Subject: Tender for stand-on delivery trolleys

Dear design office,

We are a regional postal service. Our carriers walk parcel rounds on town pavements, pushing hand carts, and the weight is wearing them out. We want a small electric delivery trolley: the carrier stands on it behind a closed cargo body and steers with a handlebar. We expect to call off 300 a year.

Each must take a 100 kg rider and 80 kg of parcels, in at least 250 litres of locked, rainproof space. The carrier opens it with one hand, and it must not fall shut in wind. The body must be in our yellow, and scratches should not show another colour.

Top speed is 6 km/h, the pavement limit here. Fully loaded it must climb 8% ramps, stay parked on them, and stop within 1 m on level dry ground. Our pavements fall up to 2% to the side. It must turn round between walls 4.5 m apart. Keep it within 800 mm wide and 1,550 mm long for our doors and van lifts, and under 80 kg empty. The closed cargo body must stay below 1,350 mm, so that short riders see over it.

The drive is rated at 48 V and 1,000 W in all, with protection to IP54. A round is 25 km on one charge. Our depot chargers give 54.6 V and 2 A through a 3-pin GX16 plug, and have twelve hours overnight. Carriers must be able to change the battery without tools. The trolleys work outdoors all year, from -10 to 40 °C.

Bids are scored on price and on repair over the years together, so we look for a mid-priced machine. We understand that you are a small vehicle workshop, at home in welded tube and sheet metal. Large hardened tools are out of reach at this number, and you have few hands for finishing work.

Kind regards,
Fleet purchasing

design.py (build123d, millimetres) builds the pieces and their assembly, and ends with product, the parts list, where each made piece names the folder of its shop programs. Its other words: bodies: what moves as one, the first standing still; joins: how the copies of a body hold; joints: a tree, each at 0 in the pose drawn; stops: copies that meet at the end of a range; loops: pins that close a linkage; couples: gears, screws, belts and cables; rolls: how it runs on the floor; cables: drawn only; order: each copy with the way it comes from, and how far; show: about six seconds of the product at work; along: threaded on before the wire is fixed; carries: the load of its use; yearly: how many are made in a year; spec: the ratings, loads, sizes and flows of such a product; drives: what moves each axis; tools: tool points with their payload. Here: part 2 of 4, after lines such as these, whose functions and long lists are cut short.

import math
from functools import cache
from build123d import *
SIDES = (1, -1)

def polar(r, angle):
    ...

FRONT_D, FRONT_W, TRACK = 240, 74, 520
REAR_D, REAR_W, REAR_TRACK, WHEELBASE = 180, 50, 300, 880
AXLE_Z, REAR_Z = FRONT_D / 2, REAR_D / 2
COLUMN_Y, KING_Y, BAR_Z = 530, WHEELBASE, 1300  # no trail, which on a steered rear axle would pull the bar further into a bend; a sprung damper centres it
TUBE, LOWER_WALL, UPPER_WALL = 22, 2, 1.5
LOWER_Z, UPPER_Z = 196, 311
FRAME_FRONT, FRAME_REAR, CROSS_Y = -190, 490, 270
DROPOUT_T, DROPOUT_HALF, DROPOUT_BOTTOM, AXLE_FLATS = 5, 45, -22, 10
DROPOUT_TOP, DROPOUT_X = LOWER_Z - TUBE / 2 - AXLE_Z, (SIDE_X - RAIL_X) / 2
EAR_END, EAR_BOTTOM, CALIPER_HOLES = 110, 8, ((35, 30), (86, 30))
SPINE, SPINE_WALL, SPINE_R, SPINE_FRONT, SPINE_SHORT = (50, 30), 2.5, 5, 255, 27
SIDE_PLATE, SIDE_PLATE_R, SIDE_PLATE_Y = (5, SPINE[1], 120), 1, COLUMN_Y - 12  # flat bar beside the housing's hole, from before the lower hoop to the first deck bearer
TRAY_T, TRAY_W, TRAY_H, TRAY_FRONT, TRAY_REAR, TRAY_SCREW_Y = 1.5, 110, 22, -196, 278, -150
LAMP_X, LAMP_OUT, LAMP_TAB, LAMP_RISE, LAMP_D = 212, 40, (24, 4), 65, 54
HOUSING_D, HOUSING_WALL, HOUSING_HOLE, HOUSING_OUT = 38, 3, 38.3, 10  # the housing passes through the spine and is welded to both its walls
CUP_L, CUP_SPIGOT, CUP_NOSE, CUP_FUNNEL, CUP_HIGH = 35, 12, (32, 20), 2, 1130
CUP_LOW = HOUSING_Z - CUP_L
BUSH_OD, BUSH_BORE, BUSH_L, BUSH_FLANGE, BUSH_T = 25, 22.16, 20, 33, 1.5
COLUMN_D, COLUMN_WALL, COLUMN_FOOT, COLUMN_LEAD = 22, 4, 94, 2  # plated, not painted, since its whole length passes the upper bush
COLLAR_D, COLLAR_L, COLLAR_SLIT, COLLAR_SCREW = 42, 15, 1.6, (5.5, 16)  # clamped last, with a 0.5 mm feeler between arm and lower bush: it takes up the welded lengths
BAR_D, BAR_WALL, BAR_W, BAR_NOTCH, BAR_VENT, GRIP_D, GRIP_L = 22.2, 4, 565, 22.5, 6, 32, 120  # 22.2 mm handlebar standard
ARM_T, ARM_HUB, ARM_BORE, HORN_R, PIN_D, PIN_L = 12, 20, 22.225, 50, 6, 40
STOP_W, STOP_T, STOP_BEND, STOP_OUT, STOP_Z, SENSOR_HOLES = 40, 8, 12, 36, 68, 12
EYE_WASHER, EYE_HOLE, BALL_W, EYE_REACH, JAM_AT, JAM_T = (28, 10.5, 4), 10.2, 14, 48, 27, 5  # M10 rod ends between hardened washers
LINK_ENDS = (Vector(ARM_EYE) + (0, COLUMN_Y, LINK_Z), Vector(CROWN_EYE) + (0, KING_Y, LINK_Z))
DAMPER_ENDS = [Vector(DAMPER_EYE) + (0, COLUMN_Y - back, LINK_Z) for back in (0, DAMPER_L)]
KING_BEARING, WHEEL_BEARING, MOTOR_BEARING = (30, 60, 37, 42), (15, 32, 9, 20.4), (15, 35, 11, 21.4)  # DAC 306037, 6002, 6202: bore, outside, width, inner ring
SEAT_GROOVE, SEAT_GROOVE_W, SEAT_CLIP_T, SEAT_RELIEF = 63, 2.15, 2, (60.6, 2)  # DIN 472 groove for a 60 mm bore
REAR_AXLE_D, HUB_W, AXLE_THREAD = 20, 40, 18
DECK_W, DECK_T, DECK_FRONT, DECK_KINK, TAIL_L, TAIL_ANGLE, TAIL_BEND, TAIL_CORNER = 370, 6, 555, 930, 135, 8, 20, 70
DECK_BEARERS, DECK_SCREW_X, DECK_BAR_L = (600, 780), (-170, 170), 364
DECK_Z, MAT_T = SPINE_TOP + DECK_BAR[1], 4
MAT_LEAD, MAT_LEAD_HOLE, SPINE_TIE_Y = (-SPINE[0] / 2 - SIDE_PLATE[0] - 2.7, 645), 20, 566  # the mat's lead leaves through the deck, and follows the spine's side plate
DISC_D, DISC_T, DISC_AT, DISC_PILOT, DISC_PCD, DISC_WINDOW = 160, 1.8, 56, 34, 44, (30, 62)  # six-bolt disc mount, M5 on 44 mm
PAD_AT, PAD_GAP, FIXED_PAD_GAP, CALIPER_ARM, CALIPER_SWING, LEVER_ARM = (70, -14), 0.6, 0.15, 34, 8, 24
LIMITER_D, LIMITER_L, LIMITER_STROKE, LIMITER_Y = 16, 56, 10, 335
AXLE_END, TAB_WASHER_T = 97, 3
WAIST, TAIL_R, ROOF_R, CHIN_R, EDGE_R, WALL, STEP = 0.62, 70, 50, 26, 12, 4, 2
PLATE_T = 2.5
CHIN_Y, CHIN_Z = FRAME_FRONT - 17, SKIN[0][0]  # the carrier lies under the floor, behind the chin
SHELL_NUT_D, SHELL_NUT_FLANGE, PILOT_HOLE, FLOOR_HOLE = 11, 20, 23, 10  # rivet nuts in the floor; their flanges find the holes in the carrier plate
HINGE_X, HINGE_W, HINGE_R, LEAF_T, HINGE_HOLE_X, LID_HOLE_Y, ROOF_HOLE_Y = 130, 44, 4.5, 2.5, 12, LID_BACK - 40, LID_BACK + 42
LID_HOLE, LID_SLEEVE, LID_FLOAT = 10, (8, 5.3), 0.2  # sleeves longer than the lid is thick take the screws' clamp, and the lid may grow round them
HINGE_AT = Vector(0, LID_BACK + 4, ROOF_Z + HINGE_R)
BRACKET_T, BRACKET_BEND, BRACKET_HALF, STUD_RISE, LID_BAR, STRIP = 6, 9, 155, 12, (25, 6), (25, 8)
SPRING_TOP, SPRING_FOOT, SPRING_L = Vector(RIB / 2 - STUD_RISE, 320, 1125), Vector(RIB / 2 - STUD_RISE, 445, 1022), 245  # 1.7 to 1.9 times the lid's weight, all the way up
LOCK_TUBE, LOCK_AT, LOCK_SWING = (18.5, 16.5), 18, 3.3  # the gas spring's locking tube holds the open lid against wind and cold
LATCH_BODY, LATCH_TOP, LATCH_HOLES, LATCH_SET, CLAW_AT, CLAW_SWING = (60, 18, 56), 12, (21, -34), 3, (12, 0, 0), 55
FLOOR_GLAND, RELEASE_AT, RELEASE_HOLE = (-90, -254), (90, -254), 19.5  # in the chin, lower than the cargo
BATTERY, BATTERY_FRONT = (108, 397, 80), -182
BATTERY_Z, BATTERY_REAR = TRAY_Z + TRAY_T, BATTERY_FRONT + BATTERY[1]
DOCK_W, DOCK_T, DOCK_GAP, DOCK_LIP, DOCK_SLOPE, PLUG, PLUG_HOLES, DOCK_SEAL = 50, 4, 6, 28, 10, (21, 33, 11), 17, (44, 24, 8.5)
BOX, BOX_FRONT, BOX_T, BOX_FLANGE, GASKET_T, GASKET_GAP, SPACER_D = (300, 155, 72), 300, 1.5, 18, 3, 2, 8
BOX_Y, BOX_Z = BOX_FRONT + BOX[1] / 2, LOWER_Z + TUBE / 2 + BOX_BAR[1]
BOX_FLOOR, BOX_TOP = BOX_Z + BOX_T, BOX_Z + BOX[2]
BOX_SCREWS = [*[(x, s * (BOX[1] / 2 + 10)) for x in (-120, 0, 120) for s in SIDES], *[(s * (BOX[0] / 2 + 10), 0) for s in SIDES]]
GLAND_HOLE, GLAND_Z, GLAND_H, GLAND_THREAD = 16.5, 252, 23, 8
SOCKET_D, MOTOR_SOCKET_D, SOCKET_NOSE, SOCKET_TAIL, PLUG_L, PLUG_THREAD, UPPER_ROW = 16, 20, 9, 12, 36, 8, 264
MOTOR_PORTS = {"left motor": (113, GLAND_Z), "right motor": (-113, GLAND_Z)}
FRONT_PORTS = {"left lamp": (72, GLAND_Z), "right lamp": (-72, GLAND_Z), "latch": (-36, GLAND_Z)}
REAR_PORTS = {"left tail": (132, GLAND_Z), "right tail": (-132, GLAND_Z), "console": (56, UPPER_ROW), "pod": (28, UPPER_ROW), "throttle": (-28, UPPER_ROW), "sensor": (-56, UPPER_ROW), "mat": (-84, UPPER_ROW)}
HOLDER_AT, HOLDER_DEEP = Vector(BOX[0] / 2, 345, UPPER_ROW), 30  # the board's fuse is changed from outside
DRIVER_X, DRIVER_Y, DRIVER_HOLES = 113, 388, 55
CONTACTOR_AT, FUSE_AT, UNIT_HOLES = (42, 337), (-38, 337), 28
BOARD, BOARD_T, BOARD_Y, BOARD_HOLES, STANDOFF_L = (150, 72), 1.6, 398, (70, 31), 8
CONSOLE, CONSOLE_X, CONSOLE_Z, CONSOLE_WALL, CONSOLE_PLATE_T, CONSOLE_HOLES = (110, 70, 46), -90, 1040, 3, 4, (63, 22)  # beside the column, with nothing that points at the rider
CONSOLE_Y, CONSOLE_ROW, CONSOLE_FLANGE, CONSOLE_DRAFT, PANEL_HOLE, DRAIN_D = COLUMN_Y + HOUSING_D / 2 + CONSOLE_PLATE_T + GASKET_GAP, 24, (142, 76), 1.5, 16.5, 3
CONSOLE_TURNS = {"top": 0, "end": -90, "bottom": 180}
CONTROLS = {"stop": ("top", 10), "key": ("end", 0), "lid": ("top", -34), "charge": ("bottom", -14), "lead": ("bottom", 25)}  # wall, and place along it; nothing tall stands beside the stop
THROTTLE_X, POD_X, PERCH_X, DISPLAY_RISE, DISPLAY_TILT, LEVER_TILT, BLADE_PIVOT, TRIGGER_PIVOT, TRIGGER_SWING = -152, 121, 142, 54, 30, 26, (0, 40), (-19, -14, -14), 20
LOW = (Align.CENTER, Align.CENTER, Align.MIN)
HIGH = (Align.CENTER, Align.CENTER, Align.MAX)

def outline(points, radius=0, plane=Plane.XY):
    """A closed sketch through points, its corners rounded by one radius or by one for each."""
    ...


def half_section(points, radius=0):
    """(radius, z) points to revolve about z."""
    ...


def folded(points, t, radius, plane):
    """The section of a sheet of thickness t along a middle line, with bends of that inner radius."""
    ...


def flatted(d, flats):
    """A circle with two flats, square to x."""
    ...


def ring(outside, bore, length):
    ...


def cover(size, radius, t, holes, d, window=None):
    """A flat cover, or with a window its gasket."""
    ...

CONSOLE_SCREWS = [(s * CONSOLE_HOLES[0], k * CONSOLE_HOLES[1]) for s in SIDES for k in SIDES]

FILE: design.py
def make_deck():  # about the middle of its front edge's underside
    t, kink = DECK_T, DECK_KINK - DECK_FRONT
    tail = polar(TAIL_L, TAIL_ANGLE)
    with BuildPart() as deck:
        extrude(folded([(0, t / 2), (kink, t / 2), (kink + tail[0], t / 2 + tail[1])], t, TAIL_BEND, Plane.YZ), DECK_W / 2, both=True)
        edges = deck.edges().filter_by(lambda edge: abs(edge.length - t) < 0.01).group_by(Axis.Y)
        fillet(edges[-1], TAIL_CORNER)
        fillet(deck.edges().filter_by(Axis.Z).group_by(Axis.Y)[0], 25)
        with Locations(*[(x, y - DECK_FRONT, t) for y in DECK_BEARERS for x in DECK_SCREW_X]):
            CounterSinkHole(3.3, 6.72, counter_sink_angle=90)
        with Locations((MAT_LEAD[0], MAT_LEAD[1] - DECK_FRONT)):
            Hole(MAT_LEAD_HOLE / 2)
    return deck.part


def make_brake_disc():
    with BuildPart() as disc:
        with BuildSketch():
            Circle(DISC_D / 2)
            inside, outside = DISC_WINDOW
            with PolarLocations(0, 6):  # windows between swept spokes
                add(outline([polar(inside, 0), polar(outside, 22), polar(outside, 45), polar(outside, 68), polar(inside, 36)], [3, 3, 40, 3, 3]), mode=Mode.SUBTRACT)
            Circle(DISC_PILOT / 2 + 0.2, mode=Mode.SUBTRACT)
            with PolarLocations(DISC_PCD / 2, 6):
                Circle(2.75, mode=Mode.SUBTRACT)
            with PolarLocations(DISC_D / 2 - 9, 18):
                Circle(2.5, mode=Mode.SUBTRACT)
        extrude(amount=DISC_T)
    return disc.part


# ---------------------------------------------------------------- control box and console

def make_control_box():  # its corner slits and floor holes are sealed with polyurethane, which is not drawn
    (w, d, h), t = BOX, BOX_T
    profile = lambda half: [(-half - BOX_FLANGE, h - t / 2), (t / 2 - half, h - t / 2), (t / 2 - half, t / 2), (half - t / 2, t / 2), (half - t / 2, h - t / 2), (half + BOX_FLANGE, h - t / 2)]
    floor = [(5.5, [(s * DRIVER_X, DRIVER_Y + k * DRIVER_HOLES) for s in SIDES for k in SIDES]),
             (5.4, [(x + s * UNIT_HOLES, y) for x, y in (CONTACTOR_AT, FUSE_AT) for s in SIDES]),
             (4.2, [(s * BOARD_HOLES[0], BOARD_Y + k * BOARD_HOLES[1]) for s in SIDES for k in SIDES])]
    with BuildPart() as box:
        extrude(folded(profile(w / 2), t, t, Plane.XZ), d / 2 - 2 * t, both=True)
        extrude(folded(profile(d / 2), t, t, Plane.YZ), w / 2 - 2 * t, both=True)
        for hole, places in floor:
            with Locations(*[(x, y - BOX_Y) for x, y in places]):
                Hole(hole / 2, 2 * t)
        with Locations(*[(x, y, h) for x, y in BOX_SCREWS]):
            Hole(2.7, 2 * t)
        for hole, s, places in ((GLAND_HOLE, -1, [(0, GLAND_Z)]), (MOTOR_SOCKET_D + 0.2, -1, MOTOR_PORTS.values()), (PANEL_HOLE, -1, FRONT_PORTS.values()), (PANEL_HOLE, 1, REAR_PORTS.values())):
            with Locations(*[Plane((x, s * d / 2, z - BOX_Z), z_dir=(0, s, 0)) for x, z in places]):
                Hole(hole / 2, 2 * t)
        with Locations(Plane(HOLDER_AT - (0, BOX_Y, BOX_Z), z_dir=(1, 0, 0))):
            Hole(PANEL_HOLE / 2, 2 * t)
    return box.part


BOX_COVER = (BOX[0] + 2 * BOX_FLANGE, BOX[1] + 2 * BOX_FLANGE)


def make_box_lid():
    return cover(BOX_COVER, BOX_FLANGE, BOX_T, BOX_SCREWS, 4.5)


def make_box_gasket():
    return cover(BOX_COVER, BOX_FLANGE, GASKET_T, BOX_SCREWS, SPACER_D, (BOX[0] - 10, BOX[1] - 10, 4))


def make_console_gasket():
    return cover(CONSOLE_FLANGE, 10, GASKET_T, CONSOLE_SCREWS, SPACER_D, (CONSOLE[0] - 2 * CONSOLE_WALL, CONSOLE[1] - 2 * CONSOLE_WALL, 10 - CONSOLE_WALL))


def make_vehicle_board():
    with BuildPart() as board:
        with BuildSketch():
            Rectangle(*BOARD)
            with GridLocations(2 * BOARD_HOLES[0], 2 * BOARD_HOLES[1], 2, 2):
                Circle(1.6, mode=Mode.SUBTRACT)
        extrude(amount=BOARD_T)
    return board.part


def console_wall(wall, along, row=CONSOLE_ROW):
    """A place on one of the console's walls, which lean by the draft."""
    out, lean = polar(1, CONSOLE_DRAFT)
    half = CONSOLE[0 if wall == "end" else 1] / 2
    return Plane(Rot(0, 0, CONSOLE_TURNS[wall]) * Plane((along, half - row * lean / out, row), x_dir=(1, 0, 0), z_dir=(0, out, lean)).location)


def console_holes():
    return [*[(console_wall(*at), PANEL_HOLE) for at in CONTROLS.values()], (console_wall("bottom", 0, 2 * CONSOLE_WALL), DRAIN_D)]


def console_moulding():
    (w, h, deep), t = CONSOLE, CONSOLE_WALL
    with BuildPart() as room:
        with BuildSketch():
            RectangleRounded(w - 2 * t, h - 2 * t, 10 - t)
        extrude(amount=deep - t, taper=CONSOLE_DRAFT)
        fillet(room.faces().sort_by(Axis.Z)[-1].edges(), 5 - t)
    with BuildPart() as console:
        with BuildSketch():
            RectangleRounded(w, h, 10)
        extrude(amount=deep, taper=CONSOLE_DRAFT)
        fillet(console.faces().sort_by(Axis.Z)[-1].edges(), 5)
        with BuildSketch():
            RectangleRounded(*CONSOLE_FLANGE, 10)
            with Locations(*CONSOLE_SCREWS):
                Circle(2.25, mode=Mode.SUBTRACT)
        extrude(amount=t)
        add(room.part, mode=Mode.SUBTRACT)
    return console.part


def make_console():
    with BuildPart() as console:
        add(console_moulding())
        for place, d in console_holes():
            with Locations(place):
                Hole(d / 2, CONSOLE_WALL + 1)
    return console.part


# ---------------------------------------------------------------- bought: wheels and brakes, about the axle, z outward

def turned(points, radius=0):
    with BuildPart() as part:
        revolve(half_section(points, radius), Axis.Z)
    return part.part


def both_ways(half):
    return [*half, *[(r, -z) for r, z in half[::-1]]]


def outer_ring(size):
    return ring(size[1], size[3] + 0.4, size[2])


def inner_ring(size):
    return ring(size[3], size[0], size[2])


def tyre(d, w, seat, bead_half, crown, wall, sipes):
    outside = [(seat, bead_half), (seat + 7, bead_half), (seat + 14, w / 2), (d / 2, w / 2)]
    inside = [(seat, bead_half - wall), (seat + 9, bead_half - wall), (seat + 15, w / 2 - wall), (d / 2 - wall, w / 2 - wall)]
    radii = [[0, 0, 6, r, r, 6, 0, 0] for r in (crown, crown - wall)]
    with BuildPart() as part:
        add(turned([*both_ways(outside), *both_ways(inside)[::-1]], radii[0] + radii[1]))
        with Locations(*[(0, 0, s * w / 10) for s in SIDES]):
            Torus(d / 2 + 0.5, 2, mode=Mode.SUBTRACT)
        with PolarLocations(d / 2 - 0.3 * crown, sipes):
            with Locations(*[Pos(0, 0, s * (w / 2 - 0.3 * crown)) * Rot(0, -45 * s, 0) * Rot(25 * s, 0, 0) for s in SIDES]):
                Box(5, 2.5, 1.3 * crown, mode=Mode.SUBTRACT)
    return part.part


RIM_SEAT, RIM_HALF, RIM_BORE, STATOR_R, STACK, MOTOR_SEAT, LEAD_D, LEAD_AT = 76, 31, 66.5, 62.5, 40, 30, 6.5, -56
SLOTS, POLES, SEAL = 27, 30, (26, 15.1, 5)
FLUX_RING_R, COIL_END = RIM_BORE + 4, 7
HALL, HALL_R, HALL_ANGLES = (1.5, 4, 3), STATOR_R - 1, [k * 360 / SLOTS for k in (3, 6, 9)]  # three slots apart, which is 120 electrical degrees
HALLS = [Rot(0, 0, angle) * Pos(HALL_R, 0, -STACK / 2) for angle in HALL_ANGLES]
SEAL_AT, AXLE_SHOULDER_Z = MOTOR_SEAT + MOTOR_BEARING[2], DROPOUT_X - DROPOUT_T / 2


def make_front_tyre():
    return tyre(FRONT_D, FRONT_W, RIM_SEAT, RIM_HALF - 3, 25, 6, 28)


def make_motor_rim():
    return turned(both_ways([(FLUX_RING_R, STACK / 2), (RIM_BORE, STACK / 2), (RIM_BORE, RIM_HALF), (RIM_SEAT + 6, RIM_HALF), (RIM_SEAT + 6, RIM_HALF - 3), (RIM_SEAT, RIM_HALF - 3)]))


def make_motor_flux_ring():  # steel, cast into the rim: it closes the flux behind the magnets
    return turned(both_ways([(RIM_BORE, STACK / 2), (FLUX_RING_R, STACK / 2)]))


def make_motor_magnets():
    with BuildPart() as magnets:
        with BuildSketch():
            Circle(RIM_BORE)
            Circle(STATOR_R + 0.7, mode=Mode.SUBTRACT)
            with PolarLocations(STATOR_R + 1, POLES):
                Rectangle(5, 1, mode=Mode.SUBTRACT)
        extrude(amount=STACK / 2, both=True)
    return magnets.part


def make_motor_stator():
    with BuildPart() as stator:
        with BuildSketch():
            Circle(STATOR_R)
            with PolarLocations(0, SLOTS):
                add(outline([(44, -2.3), (59, -4.1), (60.5, -1), (64, -1), (64, 1), (60.5, 1), (59, 4.1), (44, 2.3)]), mode=Mode.SUBTRACT)
            Circle(38, mode=Mode.SUBTRACT)
        extrude(amount=STACK / 2, both=True)
        add(turned(both_ways([(10, 14), (14, 14), (14, 2), (38, 2)])))
        with PolarLocations(26, 5):
            Hole(8)
        with Locations(*HALLS):
            Box(4, *HALL[1:], align=LOW, mode=Mode.SUBTRACT)
    return stator.part


def make_motor_winding():
    with BuildPart() as winding:
        with PolarLocations(0, SLOTS, start_angle=180 / SLOTS):
            with Locations((52, 0)):
                Box(13, 10, STACK + 2 * COIL_END)
                Box(13, 5.8, STACK, mode=Mode.SUBTRACT)
        add(turned([(47, 26), (51, 26), (51, 29), (47, 29)]))  # links between the coils
    return winding.part


def make_hall_board():  # it lies on the coils' ends; its three Hall sensors stand in notches of the slots' mouths, and face the magnets
    first, middle, last = HALL_ANGLES
    with BuildPart() as board:
        with BuildSketch(Plane.XY.offset(-STACK / 2 - COIL_END)):
            Circle(STATOR_R)
            Circle(52, mode=Mode.SUBTRACT)
            Polygon((0, 0), *[polar(80, angle) for angle in (first - 5, middle, last + 5)], align=None, mode=Mode.INTERSECT)
        extrude(amount=-1.6)
        with Locations(*HALLS):
            Box(*HALL, align=LOW)
            Box(0.4, 3, COIL_END, align=HIGH)  # legs
    return board.part


def make_motor_axle():  # M12 x 1.25 ends with 10 mm flats; the lead runs in its bore under the inner bearing
    with BuildPart() as axle:
        add(turned(both_ways([(0, AXLE_SHOULDER_Z), (MOTOR_BEARING[0] / 2, AXLE_SHOULDER_Z), (MOTOR_BEARING[0] / 2, MOTOR_SEAT), (10, MOTOR_SEAT)])))
        extrude(flatted(12, AXLE_FLATS), AXLE_END, both=True)
        with Locations(Plane((0, 0, -AXLE_END), z_dir=(0, 0, -1))):
            Hole(LEAD_D / 2 + 0.25, AXLE_END - 18)
        with Locations(*[Plane((0, 10, z), z_dir=(0, 1, 0)) for z in (-22, LEAD_AT)]):
            Hole(LEAD_D / 2, 10)
    return axle.part


def motor_cover(hub):
    bore, seal = MOTOR_BEARING[1] / 2, SEAL[0] / 2
    with BuildPart() as cover:
        add(turned([(seal, SEAL_AT), (bore, SEAL_AT), (bore, MOTOR_SEAT), (21, MOTOR_SEAT), (21, 38), (57, 37), (62, 33.5), (RIM_BORE, RIM_HALF), (78, RIM_HALF), (78, 34), (65, 35), (58, 40), *hub]))
        with PolarLocations(71.5, 6, start_angle=30):
            with Locations((0, 0, 33)):
                Cylinder(3.5, 4, align=LOW)  # screw heads
    return cover.part


def make_motor_inner_cover():
    return motor_cover([(22, 41), (20, SEAL_AT + SEAL[2]), (SEAL[0] / 2, SEAL_AT + SEAL[2])])


def make_motor_disc_cover():
    pilot = DISC_PILOT / 2
    with BuildPart() as cover:
        add(motor_cover([(28, 41), (27, DISC_AT), (pilot, DISC_AT), (pilot, DISC_AT + 2), (pilot - 0.5, DISC_AT + 2.5), (SEAL[0] / 2, DISC_AT + 2.5)]))
        with Locations((0, 0, DISC_AT)):
            with PolarLocations(DISC_PCD / 2, 6):
                Hole(2.5, 11)
    return cover.part


def make_tab_washer():  # its tab lies in the dropout's slot and takes the motor's torque
    with BuildPart() as washer:
        Cylinder(12, TAB_WASHER_T, align=LOW)
        extrude(flatted(12.2, AXLE_FLATS + 0.2), TAB_WASHER_T, mode=Mode.SUBTRACT)
        with Locations((0, -9, 0)):
            Box(AXLE_FLATS, 3, 4, align=HIGH)
    return washer.part


CALIPER_IN, CABLE_STOP = AXLE_SHOULDER_Z - 11, Vector(PAD_AT[0] + CALIPER_ARM, 36, 58)
PINCH = Vector(*PAD_AT, CABLE_STOP.Z) + Vector(polar(CALIPER_ARM, -CALIPER_SWING / 2))


def make_caliper_body():
    (x, y), (near, far) = PAD_AT, CALIPER_HOLES
    with BuildPart() as body:
        corners = [(near[0] - 16, near[1] + 8), (x - 16, y - 17), (x + 25, y - 17), (far[0] + 9, far[1] + 8)]
        extrude(outline(corners, [7, 14, 12, 7], Plane.XY.offset(CALIPER_IN)), AXLE_SHOULDER_Z - CALIPER_IN)
        with BuildSketch(Plane.XY.offset(DISC_AT - 12)):
            with Locations((x + 5, y)):
                RectangleRounded(40, 34, 12)
        extrude(amount=CALIPER_IN - DISC_AT + 12)
        with Locations((0, 0, DISC_AT - 3)):
            Cylinder(DISC_D / 2 + 3, CALIPER_IN - DISC_AT + 3, align=LOW, mode=Mode.SUBTRACT)
        with Locations((x, y, DISC_AT - 3)):
            Cylinder(9, 3 - FIXED_PAD_GAP, align=LOW)  # fixed pad, set by its own screw
        with Locations((x, y, AXLE_SHOULDER_Z)):
            Hole(6.05, AXLE_SHOULDER_Z - CALIPER_IN)
        with Locations(CABLE_STOP + Vector(-4, -12, 5)):
            Box(16, 12, 12)
        with Locations(Plane(CABLE_STOP, z_dir=(0, 1, 0))):
            Cylinder(5.5, 22, align=HIGH)
            Hole(2.7, 22)
        with Locations(*[(*hole, AXLE_SHOULDER_Z) for hole in CALIPER_HOLES]):
            Hole(3, AXLE_SHOULDER_Z - CALIPER_IN)
    return body.part


def make_caliper_arm():  # its ball ramp drives the moving pad
    face, top = DISC_AT + DISC_T + PAD_GAP, AXLE_SHOULDER_Z + 1
    with BuildPart() as arm:
        with Locations(Pos(*PAD_AT) * Rot(0, 0, -CALIPER_SWING / 2)):
            add(turned([(0, face), (9, face), (9, face + 2.5), (6, face + 2.5), (6, top), (12, top), (12, top + 6), (6, top + 7), (6, top + 11), (0, top + 11)]))
            with Locations((CALIPER_ARM / 2, 0, top)):
                Box(CALIPER_ARM, 9, 5, align=LOW)
            with Locations((CALIPER_ARM, 0, top + 8)):
                Cylinder(5, top + 12 - PINCH.Z, align=HIGH)
    return arm.part


def make_limiter_body():  # its preloaded spring stands in line with the cable's casing, and is not drawn
    r, floor = LIMITER_D / 2, LIMITER_L - 2 * LIMITER_STROKE
    return turned([(2.7, 0), (r - 3, 0), (r, 6), (r, LIMITER_L - 1), (r - 1, LIMITER_L), (5.05, LIMITER_L), (5.05, floor), (2.7, floor)])


def make_limiter_plunger():  # about the body's mouth
    out = LIMITER_STROKE + 4
    return turned([(2.7, -LIMITER_STROKE), (5, -LIMITER_STROKE), (5, out - 1), (4, out), (2.7, out)])


REAR_SEAT, REAR_RIM_HALF = 48, 20


def make_rear_tyre():
    return tyre(REAR_D, REAR_W, REAR_SEAT, REAR_RIM_HALF - 3, 19, 5, 24)


def make_rear_rim():
    bore, step, half = WHEEL_BEARING[1] / 2, HUB_W / 2 - WHEEL_BEARING[2], REAR_RIM_HALF
    with BuildPart() as rim:
        add(turned(both_ways([(14, step), (bore, step), (bore, HUB_W / 2), (19, HUB_W / 2), (21, 9), (43, 3), (45, half), (REAR_SEAT + 6, half), (REAR_SEAT + 6, half - 3), (REAR_SEAT, half - 3)])))
        with PolarLocations(32, 5):
            Hole(10)
    return rim.part


# ---------------------------------------------------------------- bought: steering and controls

def make_bush():
    bore, end = BUSH_BORE / 2, BUSH_L - BUSH_T
    return turned([(bore + 0.4, -BUSH_T), (BUSH_FLANGE / 2, -BUSH_T), (BUSH_FLANGE / 2, 0), (BUSH_OD / 2, 0), (BUSH_OD / 2, end - 0.5), (BUSH_OD / 2 - 0.5, end),
                   (bore + 0.4, end), (bore, end - 0.4), (bore, 0.4 - BUSH_T)])


COLLAR_SEAT = Plane((*COLLAR_SCREW, COLLAR_L / 2), z_dir=(1, 0, 0))


def make_thrust_collar():
    with BuildPart() as collar:
        add(ring(COLLAR_D, COLUMN_D, COLLAR_L))
        chamfer(collar.edges().filter_by(GeomType.CIRCLE), 0.5)
        Box(COLLAR_SLIT, COLLAR_D, COLLAR_L, align=(Align.CENTER, Align.MIN, Align.MIN), mode=Mode.SUBTRACT)
        with Locations(COLLAR_SEAT):
            Cylinder(4.5, COLLAR_D, align=LOW, mode=Mode.SUBTRACT)
            Hole(2.75, COLLAR_SCREW[0])
            Hole(2.5)
    return collar.part


def make_seat_circlip():
    r = SEAT_GROOVE / 2
    with BuildPart() as clip:
        with BuildSketch():
            Circle(r)
            with Locations((0, -1.1)):
                Circle(r - 4.3, mode=Mode.SUBTRACT)
            with Locations(*[(s * 7.6, 5.2 - r) for s in SIDES]):
                Circle(2.8)
                Circle(1.25, mode=Mode.SUBTRACT)
            Rectangle(9.5, r + 1, align=(Align.CENTER, Align.MAX), mode=Mode.SUBTRACT)
        extrude(amount=SEAT_CLIP_T)
    return clip.part


def make_spring_pin(length):
    with BuildPart() as pin:
        Cylinder(PIN_D / 2, length)
        chamfer(pin.edges().filter_by(GeomType.CIRCLE), 0.5)
        Hole(PIN_D / 2 - 1.2)
        with Locations((PIN_D / 2, 0)):
            Box(PIN_D, 0.6, length, mode=Mode.SUBTRACT)
    return pin.part


BALL_D = 19.05


def rod_eye(shank):
    """The eye of an M10 rod end, on a shank that points to -z."""
    with BuildPart() as body:
        Cylinder(14, 10.5, rotation=(90, 0, 0))
        fillet(body.edges().filter_by(GeomType.CIRCLE), 1.5)
        add(turned([(0, -12), (5.2, -12), (5.2, -15.5), (5, -19), *shank]))
        Sphere(BALL_D / 2 + 0.03, mode=Mode.SUBTRACT)
    return body.part


def make_rod_end():
    return rod_eye([(5, 1.5 - EYE_REACH), (3.95, -EYE_REACH), (0, -EYE_REACH)])


def make_damper_body():
    return rod_eye([(5, -24), (12, -24), (14, -26), (14, -162), (5.05, -162), (5.05, -32), (0, -32)])


def make_damper_rod():
    return rod_eye([(5, -150), (0, -150)])


def make_rod_end_ball():
    with BuildPart() as ball:
        Sphere(BALL_D / 2)
        Box(BALL_D, BALL_D, BALL_W, mode=Mode.INTERSECT)
        Hole(5)
    return ball.part


SENSOR = (34, 24, 13)


def make_angle_sensor():
    with BuildPart() as sensor:
        with BuildSketch():
            RectangleRounded(*SENSOR[:2], 6)
        extrude(amount=SENSOR[2])
        with Locations(*[Plane((s * SENSOR_HOLES, 0, 0), z_dir=(0, 0, -1)) for s in SIDES]):
            Hole(2, 9)
    return sensor.part


def make_sensor_magnet():
    bore = COLUMN_D / 2 - COLUMN_WALL - 0.1
    return turned([(0, -1.5), (9, -1.5), (9, 0), (bore, 0), (bore, 4), (bore - 0.5, 4.5), (0, 4.5)])


def make_grip():  # from the bar's end inward; its bore stretches 3%
    r, bore = GRIP_D / 2, 0.97 * BAR_D / 2
    return turned([(0, 3), (r + 0.5, 3), (r + 0.5, -8), (r, -9), (r, 3 - GRIP_L), (bore, 3 - GRIP_L), (bore, 0), (0, 0)], [0, 2, 0, 0, 1.5, 0, 0, 0])


def bar_clamp(width, angle):
    """A slit collar round the bar, which lies along x, with its screw at this angle from below."""
    with BuildPart() as clamp:
        Cylinder(BAR_D / 2 + 4, width, rotation=(0, 90, 0))
        with Locations(Rot(angle, 0, 0) * Pos(0, 0, -BAR_D / 2 - 6)):
            Box(width - 4, 12, 12)
            Box(width, 1.5, 16, mode=Mode.SUBTRACT)
            Cylinder(3.5, 17, rotation=(90, 0, 0))
        Cylinder(BAR_D / 2, width, rotation=(0, 90, 0), mode=Mode.SUBTRACT)
    return clamp.part


DISPLAY, DISPLAY_D, DISPLAY_H = Pos(0, 0, DISPLAY_RISE) * Rot(-DISPLAY_TILT, 0, 0), 62, 40


def make_throttle():
    r, half = DISPLAY_D / 2, DISPLAY_H / 2
    with BuildPart() as throttle:
        add(bar_clamp(16, 0))
        with BuildSketch(Plane.XY.offset(BAR_D / 2 + 1)):
            RectangleRounded(16, 18, 4)
        with BuildSketch(Plane.XY.offset(DISPLAY_RISE - 10)):
            RectangleRounded(34, 30, 10)
        loft()
        with Locations(DISPLAY):
            add(turned([(0, -half), (r, -half), (r, half), (r - 5, half), (r - 5, half - 2), (0, half - 2)], [0, 4, 3, 0, 0, 0]))
            with Locations(TRIGGER_PIVOT):
                with Locations((-9, 0)):
                    Box(34, 22, 7.4, mode=Mode.SUBTRACT)
                Cylinder(2, 8)
    return throttle.part


def make_display_glass():
    with BuildPart() as glass:
        Cylinder(DISPLAY_D / 2 - 5, 1.5, align=LOW)
    return glass.part


def make_trigger():
    with BuildPart() as trigger:
        extrude(outline([(0, -4), (0, 4), (-28, -1), (-40, -15), (-36, -18), (-26, -7)], [0, 0, 12, 2, 2, 8]), 3.5, both=True)
        Cylinder(6, 7)
        Hole(2.05)
    return trigger.part


def make_switch_pod():  # lamp and reverse switches
    with BuildPart() as pod:
        add(bar_clamp(22, 60))
        with Locations((0, 0, BAR_D / 2 + 1)):
            Cylinder(5, 6, align=LOW)
            with Locations((0, 0, 11)):
                Sphere(8)
    return pod.part


BARREL_END, BARREL_Y, BARREL_PITCH = -78, -BLADE_PIVOT[1] - LEVER_ARM, 6


def make_lever_perch():  # for two cables, with a cut-out switch and a parking catch
    pivot = (BLADE_PIVOT[0], -BLADE_PIVOT[1])
    with BuildPart() as perch:
        add(bar_clamp(16, 150))
        extrude(outline([(8, -12), (-8, -12), (-12, BARREL_Y + 14), (-40, BARREL_Y + 7), (-40, BARREL_Y - 7), (9, BARREL_Y - 7)], [0, 0, 10, 3, 3, 8]), 8, both=True)
        with Locations((0, pivot[1] - 10)):
            Box(24, 46, 8.4, mode=Mode.SUBTRACT)
        with Locations(pivot):
            Cylinder(2.5, 19)
        with Locations((-3, pivot[1] + 13, 8)):
            Cylinder(4, 7, align=LOW)  # parking catch
        with Locations(*[Plane((BARREL_END, BARREL_Y, s * BARREL_PITCH / 2), z_dir=(-1, 0, 0)) for s in SIDES]):
            Cylinder(4.2, 40, align=HIGH)
        with Locations(*[Plane((BARREL_END, BARREL_Y, s * BARREL_PITCH / 2), z_dir=(-1, 0, 0)) for s in SIDES]):
            Hole(3.1, -BARREL_END - 11)
    return perch.part


def make_lever_blade():  # about its pivot
    with BuildPart() as blade:
        corners = [(-6, 2), (-6, -29), (22, -29), (48, -30), (84, -35), (96, -42), (98, -35), (84, -28), (44, -20), (22, -14), (5, 3)]
        extrude(outline(corners, [0, 4, 0, 0, 20, 2, 3, 20, 0, 14, 0]), 4, both=True)
        Cylinder(6.5, 8)
        Hole(2.55)
    return blade.part


# ---------------------------------------------------------------- bought: lid fittings

def hinge_leaf(hole_y, knuckles, others, lift=0):
    """About the pin: a leaf that reaches past its holes, with knuckles between these x."""
    way = math.copysign(1, hole_y)
    with BuildPart() as leaf:
        extrude(outline([(-HINGE_W / 2, 0), (HINGE_W / 2, 0), (HINGE_W / 2, hole_y + 8 * way), (-HINGE_W / 2, hole_y + 8 * way)], [0, 0, 6, 6], Plane.XY.offset(lift - HINGE_R)), LEAF_T, dir=(0, 0, 1))
        for a, b in others:
            with Locations(((a + b) / 2, 0)):
                Box(b - a + 0.4, 2 * HINGE_R + 4, 4 * HINGE_R, mode=Mode.SUBTRACT)
        for a, b in knuckles:
            with Locations(((a + b) / 2, 0)):
                Cylinder(HINGE_R, b - a, rotation=(0, 90, 0))
        with Locations(*[(s * HINGE_HOLE_X, hole_y) for s in SIDES]):
            Hole(2.75)
    return leaf.part


KNUCKLES = ([(-HINGE_W / 2, -10.2), (10.2, HINGE_W / 2)], [(-10, 10)])


def make_roof_leaf():
    with BuildPart() as leaf:
        add(hinge_leaf(ROOF_HOLE_Y - HINGE_AT.Y, *KNUCKLES))
        Cylinder(2, HINGE_W, rotation=(0, 90, 0))
    return leaf.part


def make_lid_leaf():
    with BuildPart() as leaf:
        add(hinge_leaf(LID_HOLE_Y - HINGE_AT.Y, *KNUCKLES[::-1], LID_FLOAT))
        Cylinder(2.04, HINGE_W, rotation=(0, 90, 0), mode=Mode.SUBTRACT)
    return leaf.part


SPRING_SHUT, SPRING_STROKE, SPRING_GUIDE, SPRING_BODY, STUD_THREAD = (SPRING_FOOT - SPRING_TOP).length, 90, 120, 136, 8

def ball_socket(body):
    """A part of the gas spring along z, with its socket about the origin, open to +x."""
    with BuildPart() as part:
        with Locations((-1.6, 0)):
            Cylinder(6.5, 8, rotation=(0, 90, 0))
        with Locations((0, 0, 5.2)):
            Cylinder(4, 11, align=LOW)
        add(body)
        Sphere(4.1, mode=Mode.SUBTRACT)
    return part.part


def make_spring_tube():
    return ball_socket(turned([(0, 16), (7.5, 16), (7.5, SPRING_BODY), (3.05, SPRING_BODY), (3.05, SPRING_GUIDE), (6.3, SPRING_GUIDE), (6.3, 20), (0, 20)], [0, 3, 1.5, 0, 0, 0, 0, 0]))


def make_spring_rod():
    piston = SPRING_L - SPRING_GUIDE
    return ball_socket(turned([(0, 16), (3, 16), (3, piston), (6.2, piston), (6.2, piston + 5), (0, piston + 5)]))


def make_spring_lock():  # about its pivot on the rod; at full stroke it springs aside, under the cylinder's end, and a thumb pushes it back
    (outside, inside), end = LOCK_TUBE, SPRING_L - SPRING_BODY - 1 - LOCK_AT
    return turned([(3.1, -1), (outside / 2, -1), (outside / 2, end), (inside / 2, end), (inside / 2, 1), (3.1, 1)])


def make_ball_stud():
    with BuildPart() as stud:
        with BuildSketch():
            RegularPolygon(4, 6, major_radius=False)
        extrude(amount=5)
        Cylinder(2.5, STUD_RISE, align=LOW)
        Cylinder(3, STUD_THREAD, align=HIGH)
        with Locations((0, 0, STUD_RISE)):
            Sphere(4)
    return stud.part


def make_latch():  # about the striker's pin, which its flared mouth leads in
    wide, thick, high = LATCH_BODY
    with BuildPart() as latch:
        with Locations((0, 0, LATCH_TOP)):
            Box(wide, thick, high, align=HIGH)
        fillet(latch.edges().filter_by(Axis.Y), 3)
        extrude(outline([(-3.5, -5), (3.5, -5), (3.5, 4), (10, LATCH_TOP), (-10, LATCH_TOP), (-3.5, 4)], 0, Plane.XZ), thick, both=True, mode=Mode.SUBTRACT)
        with Locations((7, 0, -8)):
            Box(32, 4.4, high, align=LOW, mode=Mode.SUBTRACT)
        with Locations(CLAW_AT):
            Cylinder(2.5, 6, rotation=(90, 0, 0))
        with Locations(Plane.XZ):
            with Locations(*[(s * LATCH_HOLES[0], LATCH_HOLES[1]) for s in SIDES]):
                Hole(2.15)
    return latch.part


def make_latch_claw():  # it swings down onto the pin; its lower jaw, by which the pin turns it shut, is left out
    with BuildPart() as claw:
        with BuildSketch(Plane.XZ):
            add(outline([(-7, 5.5), (-1, PIN_D / 2), (7, PIN_D / 2), (16, 0), (14, 9), (-7, 9)], [0, 0, 0, 0, 5, 2]))
            with Locations(CLAW_AT):
                Circle(7)
                Circle(2.55, mode=Mode.SUBTRACT)
        extrude(amount=2, both=True)
    return claw.part


RELEASE_DEEP, RELEASE_PULL = 28, 15


def make_release_lock():  # about the chin's face; the latch's release cable is held in its tail
    return turned([(0, -RELEASE_DEEP), (4, -RELEASE_DEEP), (4, -22), (9.5, -20), (9.5, 0), (11.5, 0), (11.5, 1.5), (10.5, 2.5), (6.55, 2.5), (6.55, -18), (0, -18)])


def make_release_core():  # turned by its key, it pulls out and draws the cable
    with BuildPart() as core:
        add(turned([(0, -17.9), (6.5, -17.9), (6.5, 2.5), (0, 2.5)]))
        Box(7.6, 2.2, 30, mode=Mode.SUBTRACT)
    return core.part


LASHING_PLATE, LASHING_WIRE, LASHING_RING, LASHING_EYE = (24, 2.5), 4, (30, 26), 16


def make_lashing_plate():  # about its screw; its eye holds the ring
    (wide, t), r = LASHING_PLATE, LASHING_WIRE / 2 + 0.2
    with BuildPart() as plate:
        Cylinder(wide / 2, t, align=LOW)
        Box(LASHING_EYE, 16, t, align=(Align.MIN, Align.CENTER, Align.MIN))
        with Locations(Plane((LASHING_EYE, 0, r + t), z_dir=(0, 1, 0))):
            Cylinder(r + t, 16)
            Hole(r)
        Hole(3.3)
    return plate.part


def make_lashing_ring():  # about the plate's screw, lying flat
    (wide, long), z = LASHING_RING, LASHING_WIRE / 2 + 0.2 + LASHING_PLATE[1]
    path = outline([(LASHING_EYE + x, s * wide / 2) for x, s in ((0, -1), (long, -1), (long, 1), (0, 1))], [5, 13, 13, 5], Plane.XY.offset(z)).wire()
    with BuildPart() as part:
        with BuildSketch(Plane(path @ 0, z_dir=path % 0)):
            Circle(LASHING_WIRE / 2)
        sweep(path=path)
    return part.part


# ---------------------------------------------------------------- bought: electrics

LAMP_FACE, LAMP_L, LED_R = Plane((0, -55, LAMP_RISE), x_dir=(1, 0, 0), z_dir=(0, -1, 0)), 63, 12


def make_lamp_body():  # about the foot of its stalk
    r = LAMP_D / 2
    fins = [point for z in (-16, -23, -30) for point in ((r, z), (r - 2, z), (r - 2, z - 3), (r, z - 3))]
    with BuildPart() as lamp:
        with Locations(LAMP_FACE):
            add(turned([(0, -6), (r - 4, -6), (r - 4, 0), (r - 1, 0), (r, -1), *fins, (r, -38), (r - 11, -LAMP_L), (0, -LAMP_L)]))
        Cylinder(8, LAMP_RISE - 8, align=LOW)
        with Locations(Rot(180, 0, 0)):
            Hole(3, 15)
    return lamp.part


def make_lamp_face():
    with BuildPart() as face:
        Cylinder(LAMP_D / 2 - 4, 4, align=LOW)
    return face.part


def make_lamp_led():
    return turned([(0, 0), (5.5, 0), (5.5, 3), (0, 3)], [0, 0, 2.5, 0])


CAP_T, CASE_WALL, CELL_PITCH, PLUG_DEEP, PLUG_FLANGE, HANDLE_OUT = 12, 2, 19, 8, (44, 4, 16), 30


def battery_block(start, length, inset=0):
    with BuildPart() as block:
        with BuildSketch(Plane.XZ.offset(-start)):
            with Locations((0, BATTERY[2] / 2)):
                RectangleRounded(BATTERY[0] - 2 * inset, BATTERY[2] - 2 * inset, 6 - inset)
        extrude(amount=-length)
    return block.part


def make_battery_case():
    with BuildPart() as case:
        add(battery_block(BATTERY_FRONT + CAP_T, BATTERY[1] - 2 * CAP_T))
        add(battery_block(BATTERY_FRONT, BATTERY[1], CASE_WALL), mode=Mode.SUBTRACT)
        with Locations((0, TRAY_SCREW_Y)):
            Hole(3.3, 2 * CASE_WALL)
    return case.part


def make_battery_front():
    half, z = BATTERY[0] / 2 - 12, BATTERY[2] / 2
    with BuildPart() as cap:
        add(battery_block(BATTERY_FRONT, CAP_T))
        with BuildLine() as path:
            FilletPolyline(*[(s * half, BATTERY_FRONT - out, z) for s, out in ((1, 0), (1, HANDLE_OUT), (-1, HANDLE_OUT), (-1, 0))], radius=14)
        with BuildSketch(Plane((half, BATTERY_FRONT, z), z_dir=(0, -1, 0))):
            Circle(7)
        sweep(path=path.line)
        with Locations((0, TRAY_SCREW_Y - 5, CASE_WALL)):
            Box(20, 2 * (TRAY_SCREW_Y - 5 - BATTERY_FRONT - CAP_T), 14, align=LOW)
        with Locations(Plane((0, TRAY_SCREW_Y, CASE_WALL), z_dir=(0, 0, -1))):
            Hole(3, 12)
    return cap.part


def make_battery_rear():  # with the socket
    with BuildPart() as cap:
        add(battery_block(BATTERY_REAR - CAP_T, CAP_T))
        chamfer(cap.faces().sort_by(Axis.Y)[-1].edges(), 3)
        with Locations((0, BATTERY_REAR, GLAND_Z - BATTERY_Z)):
            Box(PLUG[0] + 0.04, 2 * PLUG_DEEP, PLUG[2] + 0.04, mode=Mode.SUBTRACT)
    return cap.part


def make_battery_cells():  # 13 in series, 5 in parallel, 18650, between two holders
    holder = (BATTERY[2] - 2 * CASE_WALL - 65) / 2
    with BuildPart() as cells:
        with Locations((0, 0, BATTERY[2] / 2)):
            with GridLocations(CELL_PITCH, CELL_PITCH, 5, 13):
                Cylinder(9.15, 65)
            with Locations(*[(0, 0, s * (65 + holder) / 2) for s in SIDES]):
                Box(5 * CELL_PITCH, 13 * CELL_PITCH, holder)
    return cells.part


def make_battery_board():  # protection board with thermistor
    with BuildPart() as board:
        with Locations((0, 165, CASE_WALL)):
            Box(90, 60, 4, align=LOW)
            with GridLocations(14, 24, 6, 2):
                Box(10, 15, 8.5, align=LOW)
    return board.part


def make_battery_plug():  # about the pack's rear face; it floats a little each way in its flange
    with BuildPart() as plug:
        with Locations((0, PLUG[1] / 2 - PLUG_DEEP)):
            Box(*PLUG)
        chamfer(plug.faces().sort_by(Axis.Y)[0].edges(), 1.5)
        with Locations((0, DOCK_GAP + DOCK_T + PLUG_FLANGE[1] / 2)):
            Box(*PLUG_FLANGE)
            with GridLocations(2 * PLUG_HOLES, 0, 2, 1):
                Cylinder(2.25, PLUG_FLANGE[1], rotation=(90, 0, 0), mode=Mode.SUBTRACT)
    return plug.part


def make_dock_seal():  # round the plug, squeezed between dock and pack
    with BuildPart() as seal:
        with BuildSketch():
            RectangleRounded(*DOCK_SEAL[:2], 4)
            Rectangle(PLUG[0], PLUG[2], mode=Mode.SUBTRACT)
        extrude(amount=DOCK_SEAL[2])
    return seal.part


def make_socket(d):  # about the wall's inner face: it goes in from behind, with its wires and board plug on it
    r, bore = d / 2, d / 2 - 2
    return turned([(0, -SOCKET_TAIL), (r - 1, -SOCKET_TAIL), (r - 1, -3), (r + 2, -3), (r + 2, 0), (r, 0), (r, SOCKET_NOSE - 0.5), (r - 0.5, SOCKET_NOSE), (bore, SOCKET_NOSE), (bore, 0), (0, 0)])


def make_plug(d):  # about the mouth of a socket of this size
    r = d / 2
    return turned([(0, -PLUG_THREAD), (r - 2.5, -PLUG_THREAD), (r - 2, 0.5 - PLUG_THREAD), (r - 2, 0), (r, 0), (r, 9), (r - 1, 10), (r - 1, 24), (r - 4, PLUG_L), (0, PLUG_L)])


LEAD_TIE_Y, TIE_T, TIE_HALF = 70, 1.3, 2.4


def make_lead_tie():  # round a wheel rail and a motor's lead
    r = TUBE / 2
    with BuildPart() as tie:
        for grow, mode in ((TIE_T, Mode.ADD), (0, Mode.SUBTRACT)):
            with BuildSketch():
                Circle(r + grow)
                with Locations((LEAD_D + 2.5, 0)):
                    Circle(r - 2 + grow)
            extrude(amount=TIE_HALF, both=True, mode=mode)
        with Locations((0, r + 3)):
            Box(8, 5, 7.9)
    return tie.part


def taut_tie(circles, head):
    """A tie drawn tight round circles, each a centre and a radius, with its head at this y."""
    with BuildPart() as tie:
        for grow, mode in ((TIE_T, Mode.ADD), (0, Mode.SUBTRACT)):
            with BuildSketch():
                for centre, r in circles:
                    with Locations(centre):
                        Circle(r + grow)
                make_hull()
            extrude(amount=TIE_HALF, both=True, mode=mode)
        with Locations((0, head)):
            Box(8, 5, 7.9)
    return tie.part


def make_limiter_tie():  # about a limiter, round it and its wheel rail
    return taut_tie([((0, 0), LIMITER_D / 2), ((0, (TUBE + LIMITER_D) / 2), TUBE / 2)], TUBE + LIMITER_D / 2 + 3)


def make_spine_tie():  # round the spine, its side plates and the mat's lead
    corners = [((s * (SPINE[0] / 2 + SIDE_PLATE[0] - SIDE_PLATE_R), k * (SPINE[1] / 2 - SIDE_PLATE_R)), SIDE_PLATE_R) for s in SIDES for k in SIDES]
    return taut_tie([*corners, ((MAT_LEAD[0], 0), 2.7)], SPINE[1] / 2 + 3)


DRIVER, FINS, FOOT_T, STUD_TOP = (62, 100, 34), 5, 3, {"contactor": 44, "fuse": 28}


def foot(length, width, pitch, hole):
    with BuildPart() as part:
        with BuildSketch():
            RectangleRounded(length, width, 4)
            with GridLocations(2 * pitch, 0, 2, 1):
                Circle(hole / 2, mode=Mode.SUBTRACT)
        extrude(amount=FOOT_T)
    return part.part


def make_controller_case():
    w, long, high = DRIVER
    with BuildPart() as case:
        add(foot(2 * DRIVER_HOLES + 12, w, DRIVER_HOLES, 5.5), rotation=(0, 0, 90))
        Box(w, long, high - FINS, align=LOW)
        with Locations((0, 0, FOOT_T)):
            Box(w - 5, long - 5, high, align=LOW, mode=Mode.SUBTRACT)
    return case.part


def make_controller_cover():
    with BuildPart() as cover:
        Box(*DRIVER[:2], FINS, align=HIGH)
        with GridLocations(7, 0, 8, 1):
            Box(4, DRIVER[1], FINS - 2, align=HIGH, mode=Mode.SUBTRACT)
    return cover.part


def make_controller_board():  # six transistors and two capacitors
    with BuildPart() as board:
        Box(DRIVER[0] - 7, DRIVER[1] - 7, 1.6, align=LOW)
        with Locations((20, 0)):
            with GridLocations(0, 14, 1, 6):
                Box(12, 10, 6, align=LOW)
        with Locations((-12, 0)):
            with GridLocations(0, 50, 1, 2):
                Cylinder(6.5, 22, align=LOW)
    return board.part


STUDS = {"contactor": {"in": (-9, -4), "out": (9, -4)}, "fuse": {"in": (-12, -8), "out": (12, -8), "minus": (-6, 10), "board": (12, 10)}}
CONTACTOR_H = STUD_TOP["contactor"] - 10
DIODE_D, DIODE_Y, LUG_D, LUG_T, LUG_BARREL = 9.1, 15, 12, 0.8, (3.6, 6)  # P600 case, on ring lugs for M6


def make_contactor():
    with BuildPart() as contactor:
        add(foot(2 * UNIT_HOLES + 10, 18, UNIT_HOLES, 4.5))
        Cylinder(19, CONTACTOR_H, align=LOW)
        with Locations(*STUDS["contactor"].values()):
            Cylinder(3, STUD_TOP["contactor"], align=LOW)
    return contactor.part


def make_return_diode():  # about the contactor's top; it bridges the studs, under their nuts, with its cathode on the battery's side
    (x, y), (d, long) = STUDS["contactor"]["out"], LUG_BARREL
    barrel = (y + LUG_D, d / 2)
    with BuildPart() as diode:
        with BuildLine() as wire:
            FilletPolyline((-x, *barrel), (-x, DIODE_Y, DIODE_D / 2), (x, DIODE_Y, DIODE_D / 2), (x, *barrel), radius=2)
        with BuildSketch(Plane(wire.line @ 0, z_dir=wire.line % 0)):
            Circle(0.65)
        sweep(path=wire.line)
        with Locations((0, DIODE_Y, DIODE_D / 2)):
            Cylinder(DIODE_D / 2, DIODE_D, rotation=(0, 90, 0))
        with Locations(*STUDS["contactor"].values()):
            with Locations((0, LUG_D, d / 2)):
                Cylinder(d / 2, long, rotation=(90, 0, 0))
            Box(d, LUG_D, LUG_T, align=(Align.CENTER, Align.MIN, Align.MIN))
            Cylinder(LUG_D / 2, LUG_T, align=LOW)
            Hole(3.2)
    return diode.part


def make_fuse_block():
    with BuildPart() as block:
        add(foot(2 * UNIT_HOLES + 10, 18, UNIT_HOLES, 4.5))
        Box(40, 34, STUD_TOP["fuse"] - 12, align=LOW)
        with Locations((0, -8)):
            Box(14, 12, STUD_TOP["fuse"] - 6, align=LOW)
        with Locations(*STUDS["fuse"].values()):
            Cylinder(2.5, STUD_TOP["fuse"], align=LOW)
    return block.part


def make_gland():
    with BuildPart() as gland:
        add(turned([(0, -GLAND_THREAD), (8, -GLAND_THREAD), (8, 7), (9.5, 7), (9.5, GLAND_H), (0, GLAND_H)], [0, 0, 0, 0, 4, 0]))
        with BuildSketch():
            RegularPolygon(9.5, 6, major_radius=False)
        extrude(amount=5.5)
        Hole(5)
    return gland.part


def panel_barrel(collar, high, deep, bore, bore_deep):
    """The body of a panel switch with an M16 x 1 barrel, about the panel's face."""
    return turned([(0, -deep), (7.4, -deep), (7.4, -10), (8, -10), (8, 0), (collar / 2, 0), (collar / 2, high - 0.6), (collar / 2 - 0.6, high), (bore / 2, high), (bore / 2, -bore_deep), (0, -bore_deep)])


def make_stop_head():
    return turned([(0, -2), (5, -2), (5, 13), (15, 13), (15, 27), (0, 27)], [0, 0, 0, 1, 7, 0])


def make_key():
    with BuildPart() as key:
        add(turned([(0, -7.9), (5.5, -7.9), (5.5, 3), (0, 3)]))
        extrude(outline([(-3, 3), (3, 3), (3, 7), (10, 11), (10, 26), (-10, 26), (-10, 11), (-3, 7)], [0, 0, 0, 3, 6, 6, 3, 0], Plane.YZ), 1.2, both=True)
    return key.part


def make_charge_cap():  # its bore stretches 4% over the socket's collar
    return turned([(0, 8.5), (11, 8.5), (11, 1), (9.1, 1), (9.1, 6), (0, 6)], [0, 1.5, 0, 0, 0, 0])


def make_fuse_holder():  # with its screw cap
    return turned([(0, -HOLDER_DEEP), (6, -HOLDER_DEEP), (6, -10), (8, -10), (8, 0), (10, 0), (10, 3), (8, 3), (8, 14), (0, 14)], [0, 0, 0, 0, 0, 0, 0, 0, 1.5, 0])


MAT, MAT_Y, MAT_BOSS = (210, 320), 745, (MAT_LEAD_HOLE - 1, DECK_T + 2)


def make_rider_mat():  # its switch lets the drives run only with a rider on the board
    with BuildPart() as mat:
        with BuildSketch():
            RectangleRounded(*MAT, 20)
        extrude(amount=MAT_T)
        with Locations((0, 0, MAT_T)):
            with GridLocations(0, 20, 1, 14):
                Box(MAT[0] - 30, 5, 1, align=HIGH, mode=Mode.SUBTRACT)
        with Locations((MAT_LEAD[0], MAT_LEAD[1] - MAT_Y)):
            Cylinder(MAT_BOSS[0] / 2, MAT_BOSS[1], align=HIGH)  # takes the lead through the deck
    return mat.part


RISERS = {"left brake": (5, 8), "pod": (5, 24), "console": (7, 90), "throttle": (5, 156), "right brake": (5, 172)}  # cables along the housing: diameter, angle
TIE_Z = (420, 640, 860)


def riser(name):
    d, angle = RISERS[name]
    return polar((HOUSING_D + d) / 2 + 0.2, angle)


def make_cable_tie():
    r = HOUSING_D / 2
    with BuildPart() as tie:
        for grow, mode in ((TIE_T, Mode.ADD), (0, Mode.SUBTRACT)):
            with BuildSketch():
                Circle(r + grow)
                with Locations((0, 6)):
                    Circle(r + 5.6 + grow)
            extrude(amount=TIE_HALF, both=True, mode=mode)
        with Locations((0, r + 14.5)):
            Box(8, 5, 7.9)
    return tie.part


def make_round_plug():  # its three ribs are sold 1 mm over the bore, and are drawn as they lie folded in it
    rib, sleeve = TUBE / 2 - UPPER_WALL, TUBE / 2 - UPPER_WALL - 1.2
    ribs = [point for z in (-2, -5, -8) for point in ((sleeve, z), (rib, z), (rib, z - 0.9), (sleeve, z - 0.9))]
    return turned([(0, 3), (TUBE / 2 - 1.4, 3), (TUBE / 2 - 0.2, 1.8), (TUBE / 2 - 0.2, 0), (sleeve, 0), *ribs, (sleeve, -11), (sleeve - 1.2, -11), (sleeve - 1.2, 0), (0, 0)])


def make_square_plug():
    sleeve = SPINE_WALL + 1.2
    with BuildPart() as plug:
        for inset, z, length, mode in ((0, 0, 5, Mode.ADD), (sleeve, 0, -17, Mode.ADD), *[(SPINE_WALL, -3.7 * k, 0.9, Mode.ADD) for k in range(1, 5)], (sleeve + 1.6, 0, -17, Mode.SUBTRACT)):
            with BuildSketch(Plane.XY.offset(z)):
                RectangleRounded(SPINE[0] - 2 * inset, SPINE[1] - 2 * inset, max(SPINE_R - inset, 0.5))
            extrude(amount=length, mode=mode)
    return plug.part


# ---------------------------------------------------------------- bought: fasteners

BUTTON_HEADS = {3: (5.7, 1.65, 2), 4: (7.6, 2.2, 2.5), 5: (9.5, 2.75, 3), 6: (10.5, 3.3, 4), 8: (14, 4.4, 5)}  # ISO 7380: across, high, key


def screw(d, tip, head, radii, key):
    """A shank to z = tip under a head given by its section, with a hexagon socket."""
    top = head[-1][1]
    with BuildPart() as part:
        add(turned([(0, tip), (0.42 * d, tip), (d / 2, tip + 0.08 * d), *head, (0, top)], [0, 0, 0, *radii, 0]))
        with BuildSketch(Plane.XY.offset(top)):
            RegularPolygon(key / 2, 6, major_radius=False)
        extrude(amount=-0.35 * d, mode=Mode.SUBTRACT)
    return part.part


@cache
def button_screw(d, length):
    across, high, key = BUTTON_HEADS[d]
    return screw(d, -length, [(d / 2, 0), (across / 2, 0), (across / 2, 0.2 * high), (0.38 * across, 0.75 * high), (0.62 * key, high)], [0, 0, 0, high, 0], key)


def make_link_screw():
    return screw(10, -50, [(5, 0), (8, 0), (8, 10)], [0, 0, 0.9], 8)


def make_collar_screw():
    return screw(5, -16, [(2.5, 0), (4.25, 0), (4.25, 5)], [0, 0, 0.5], 4)


def make_kingpin_screw():
    return screw(10, -25, [(5, -6.2), (11.18, -0.02), (11.18, 0)], [0, 0, 0], 6)


def make_shell_nut():  # as set, about the floor's underside
    r, flange, top = SHELL_NUT_D / 2, SHELL_NUT_FLANGE / 2, WALL + 12
    return turned([(4, -PLATE_T), (flange, -PLATE_T), (flange, 0), (r, 0), (r, WALL), (r + 3.5, WALL), (r + 3.5, WALL + 2), (r, WALL + 2), (r, top), (0, top), (0, top - 1), (4, top - 1)],
                  [0, 0, 0, 0, 0, 0, 1, 0, 2, 0, 0, 0])


def make_deck_screw():
    return screw(6, -14, [(3, -3.72), (6.7, -0.02), (6.7, 0)], [0, 0, 0], 4)


def make_thumb_screw():
    return turned([(0, -12), (3, -12), (3, 0), (6, 0), (6, 10), (12, 10), (12, 15), (0, 15)], [0, 0, 0, 0, 2, 0.5, 0.5, 0])


@cache
def nut(d, flats, high):
    with BuildPart() as part:
        with BuildSketch():
            RegularPolygon(flats / 2, 6, major_radius=False)
        extrude(amount=high)
        corner, edge = 0.58 * flats, 0.045 * flats
        add(turned([(d / 2, 0), (flats / 2 - 0.05, 0), (corner, edge), (corner, high - edge), (flats / 2 - 0.05, high), (d / 2, high)]), mode=Mode.INTERSECT)
    return part.part


@cache
def lock_nut(d, flats, high, overall):
    with BuildPart() as part:
        add(nut(d, flats, high))
        add(turned([(d / 2, high), (0.47 * flats, high), (0.4 * flats, overall), (d / 2, overall)]))
    return part.part


@cache
def clinch_nut(d, body, shank):
    return turned([(d / 2, -0.9), (shank / 2, -0.9), (shank / 2, 0), (body / 2, 0), (body / 2, 2), (d / 2, 2)])


# ---------------------------------------------------------------- where the pieces stand

def facing(origin, z_dir, x_dir=None):
    return Plane(origin, x_dir=x_dir, z_dir=z_dir).location


def brace(a, b, along):
    """Where a notched tube from a to b stands, between tubes that run along this way."""
    u, w = (Vector(b) - Vector(a)).normalized(), Vector(along)
    return facing((Vector(a) + Vector(b)) / 2, u, u.cross(w if w.dot(u) > -1e-6 else -w))


def spot(frame, *point):
    return (frame * Pos(*point)).position


def way(frame, *direction):
    return spot(frame, *direction) - frame.position


X, Y, Z = Vector(1, 0, 0), Vector(0, 1, 0), Vector(0, 0, 1)
OVER, ABOUT, ALONG_Y = Rot(0, 180, 0), Rot(0, 0, 180), Rot(0, 0, 90)
WHEELS = [Pos(s * TRACK / 2, 0, AXLE_Z) * Rot(0, 0, 90 - 90 * s) * Plane.YZ.location for s in SIDES]  # one wheel set, turned end for end
WHEEL_FACES = [wheel * turn for wheel in WHEELS for turn in (Pos(), OVER)]
REAR_WHEELS = [facing((s * REAR_TRACK / 2, WHEELBASE, REAR_Z), X * s, Z) for s in SIDES]
REAR_BEARINGS = [wheel * turn * Pos(0, 0, HUB_W / 2 - WHEEL_BEARING[2]) for wheel in REAR_WHEELS for turn in (Pos(), OVER)]
LAMPS = [Pos(s * LAMP_X, y, LOWER_Z) * turn for y, turn in ((FRAME_FRONT + LAMP_OUT, Pos()), (FRAME_REAR + LAMP_OUT, ABOUT)) for s in SIDES]
LAMP_FEET = [lamp * Pos(0, 0, LAMP_TAB[1] / 2) for lamp in LAMPS]
LAMP_FACES = [lamp * LAMP_FACE.location * Pos(0, 0, -6) for lamp in LAMP_FEET]
COLUMN, KINGPIN = Pos(0, COLUMN_Y, 0), Pos(0, KING_Y, 0)
CUPS = [COLUMN * Pos(0, 0, CUP_LOW), COLUMN * Pos(0, 0, CUP_HIGH) * OVER]
EYES = list(zip((*LINK_ENDS, *DAMPER_ENDS), (0, ARM_T, 0, STOP_T), (ARM_T, 0, ARM_T, 0)))  # each with the plate over it and under it: its bolt hangs head up, with a lock nut
LINK_WAY = (LINK_ENDS[1] - LINK_ENDS[0]).normalized()
ROD_ENDS = [facing(end, LINK_WAY * -s, LINK_WAY.cross(Z)) for end, s in zip(LINK_ENDS, SIDES)]
BAR = COLUMN * Pos(0, 0, BAR_Z)
THROTTLE, POD, PERCH = BAR * Pos(THROTTLE_X, 0, 0), BAR * Pos(POD_X, 0, 0), BAR * Pos(PERCH_X, 0, 0) * Rot(LEVER_TILT, 0, 0)
TRIGGER, BLADE = THROTTLE * DISPLAY * Pos(TRIGGER_PIVOT), PERCH * Pos(BLADE_PIVOT[0], -BLADE_PIVOT[1], 0)
SENSOR_AT = COLUMN * Pos(0, 0, STOP_Z + STOP_T)
PANEL = facing((CONSOLE_X, CONSOLE_Y, CONSOLE_Z), Y, -X)
CONTROL = {name: PANEL * console_wall(*at).location for name, at in CONTROLS.items()}
GLANDS = {"battery": facing((0, BOX_FRONT, GLAND_Z), -Y, X), "floor": Pos(*FLOOR_GLAND, CHIN_Z + WALL)}
PORTS = {**{name: facing((x, BOX_Y + s * (BOX[1] / 2 - BOX_T), z), Y * s, X) for s, row in ((-1, MOTOR_PORTS), (-1, FRONT_PORTS), (1, REAR_PORTS)) for name, (x, z) in row.items()},
         "panel": CONTROL["lead"] * Pos(0, 0, -CONSOLE_WALL)}
LEADS = [name for name in PORTS if name not in MOTOR_PORTS]
HOLDER, RELEASE = facing(HOLDER_AT, X, Y), Pos(*RELEASE_AT, CHIN_Z) * OVER
DRIVERS = [Pos(s * DRIVER_X, DRIVER_Y, BOX_FLOOR) for s in SIDES]
CONTACTOR_TOP = Pos(*CONTACTOR_AT, BOX_FLOOR + CONTACTOR_H)
UNIT_SCREWS = [(x + s * UNIT_HOLES, y) for x, y in (CONTACTOR_AT, FUSE_AT) for s in SIDES]
BOARD_SCREWS, BOARD_Z = [(s * BOARD_HOLES[0], BOARD_Y + k * BOARD_HOLES[1]) for s in SIDES for k in SIDES], BOX_Z + STANDOFF_L
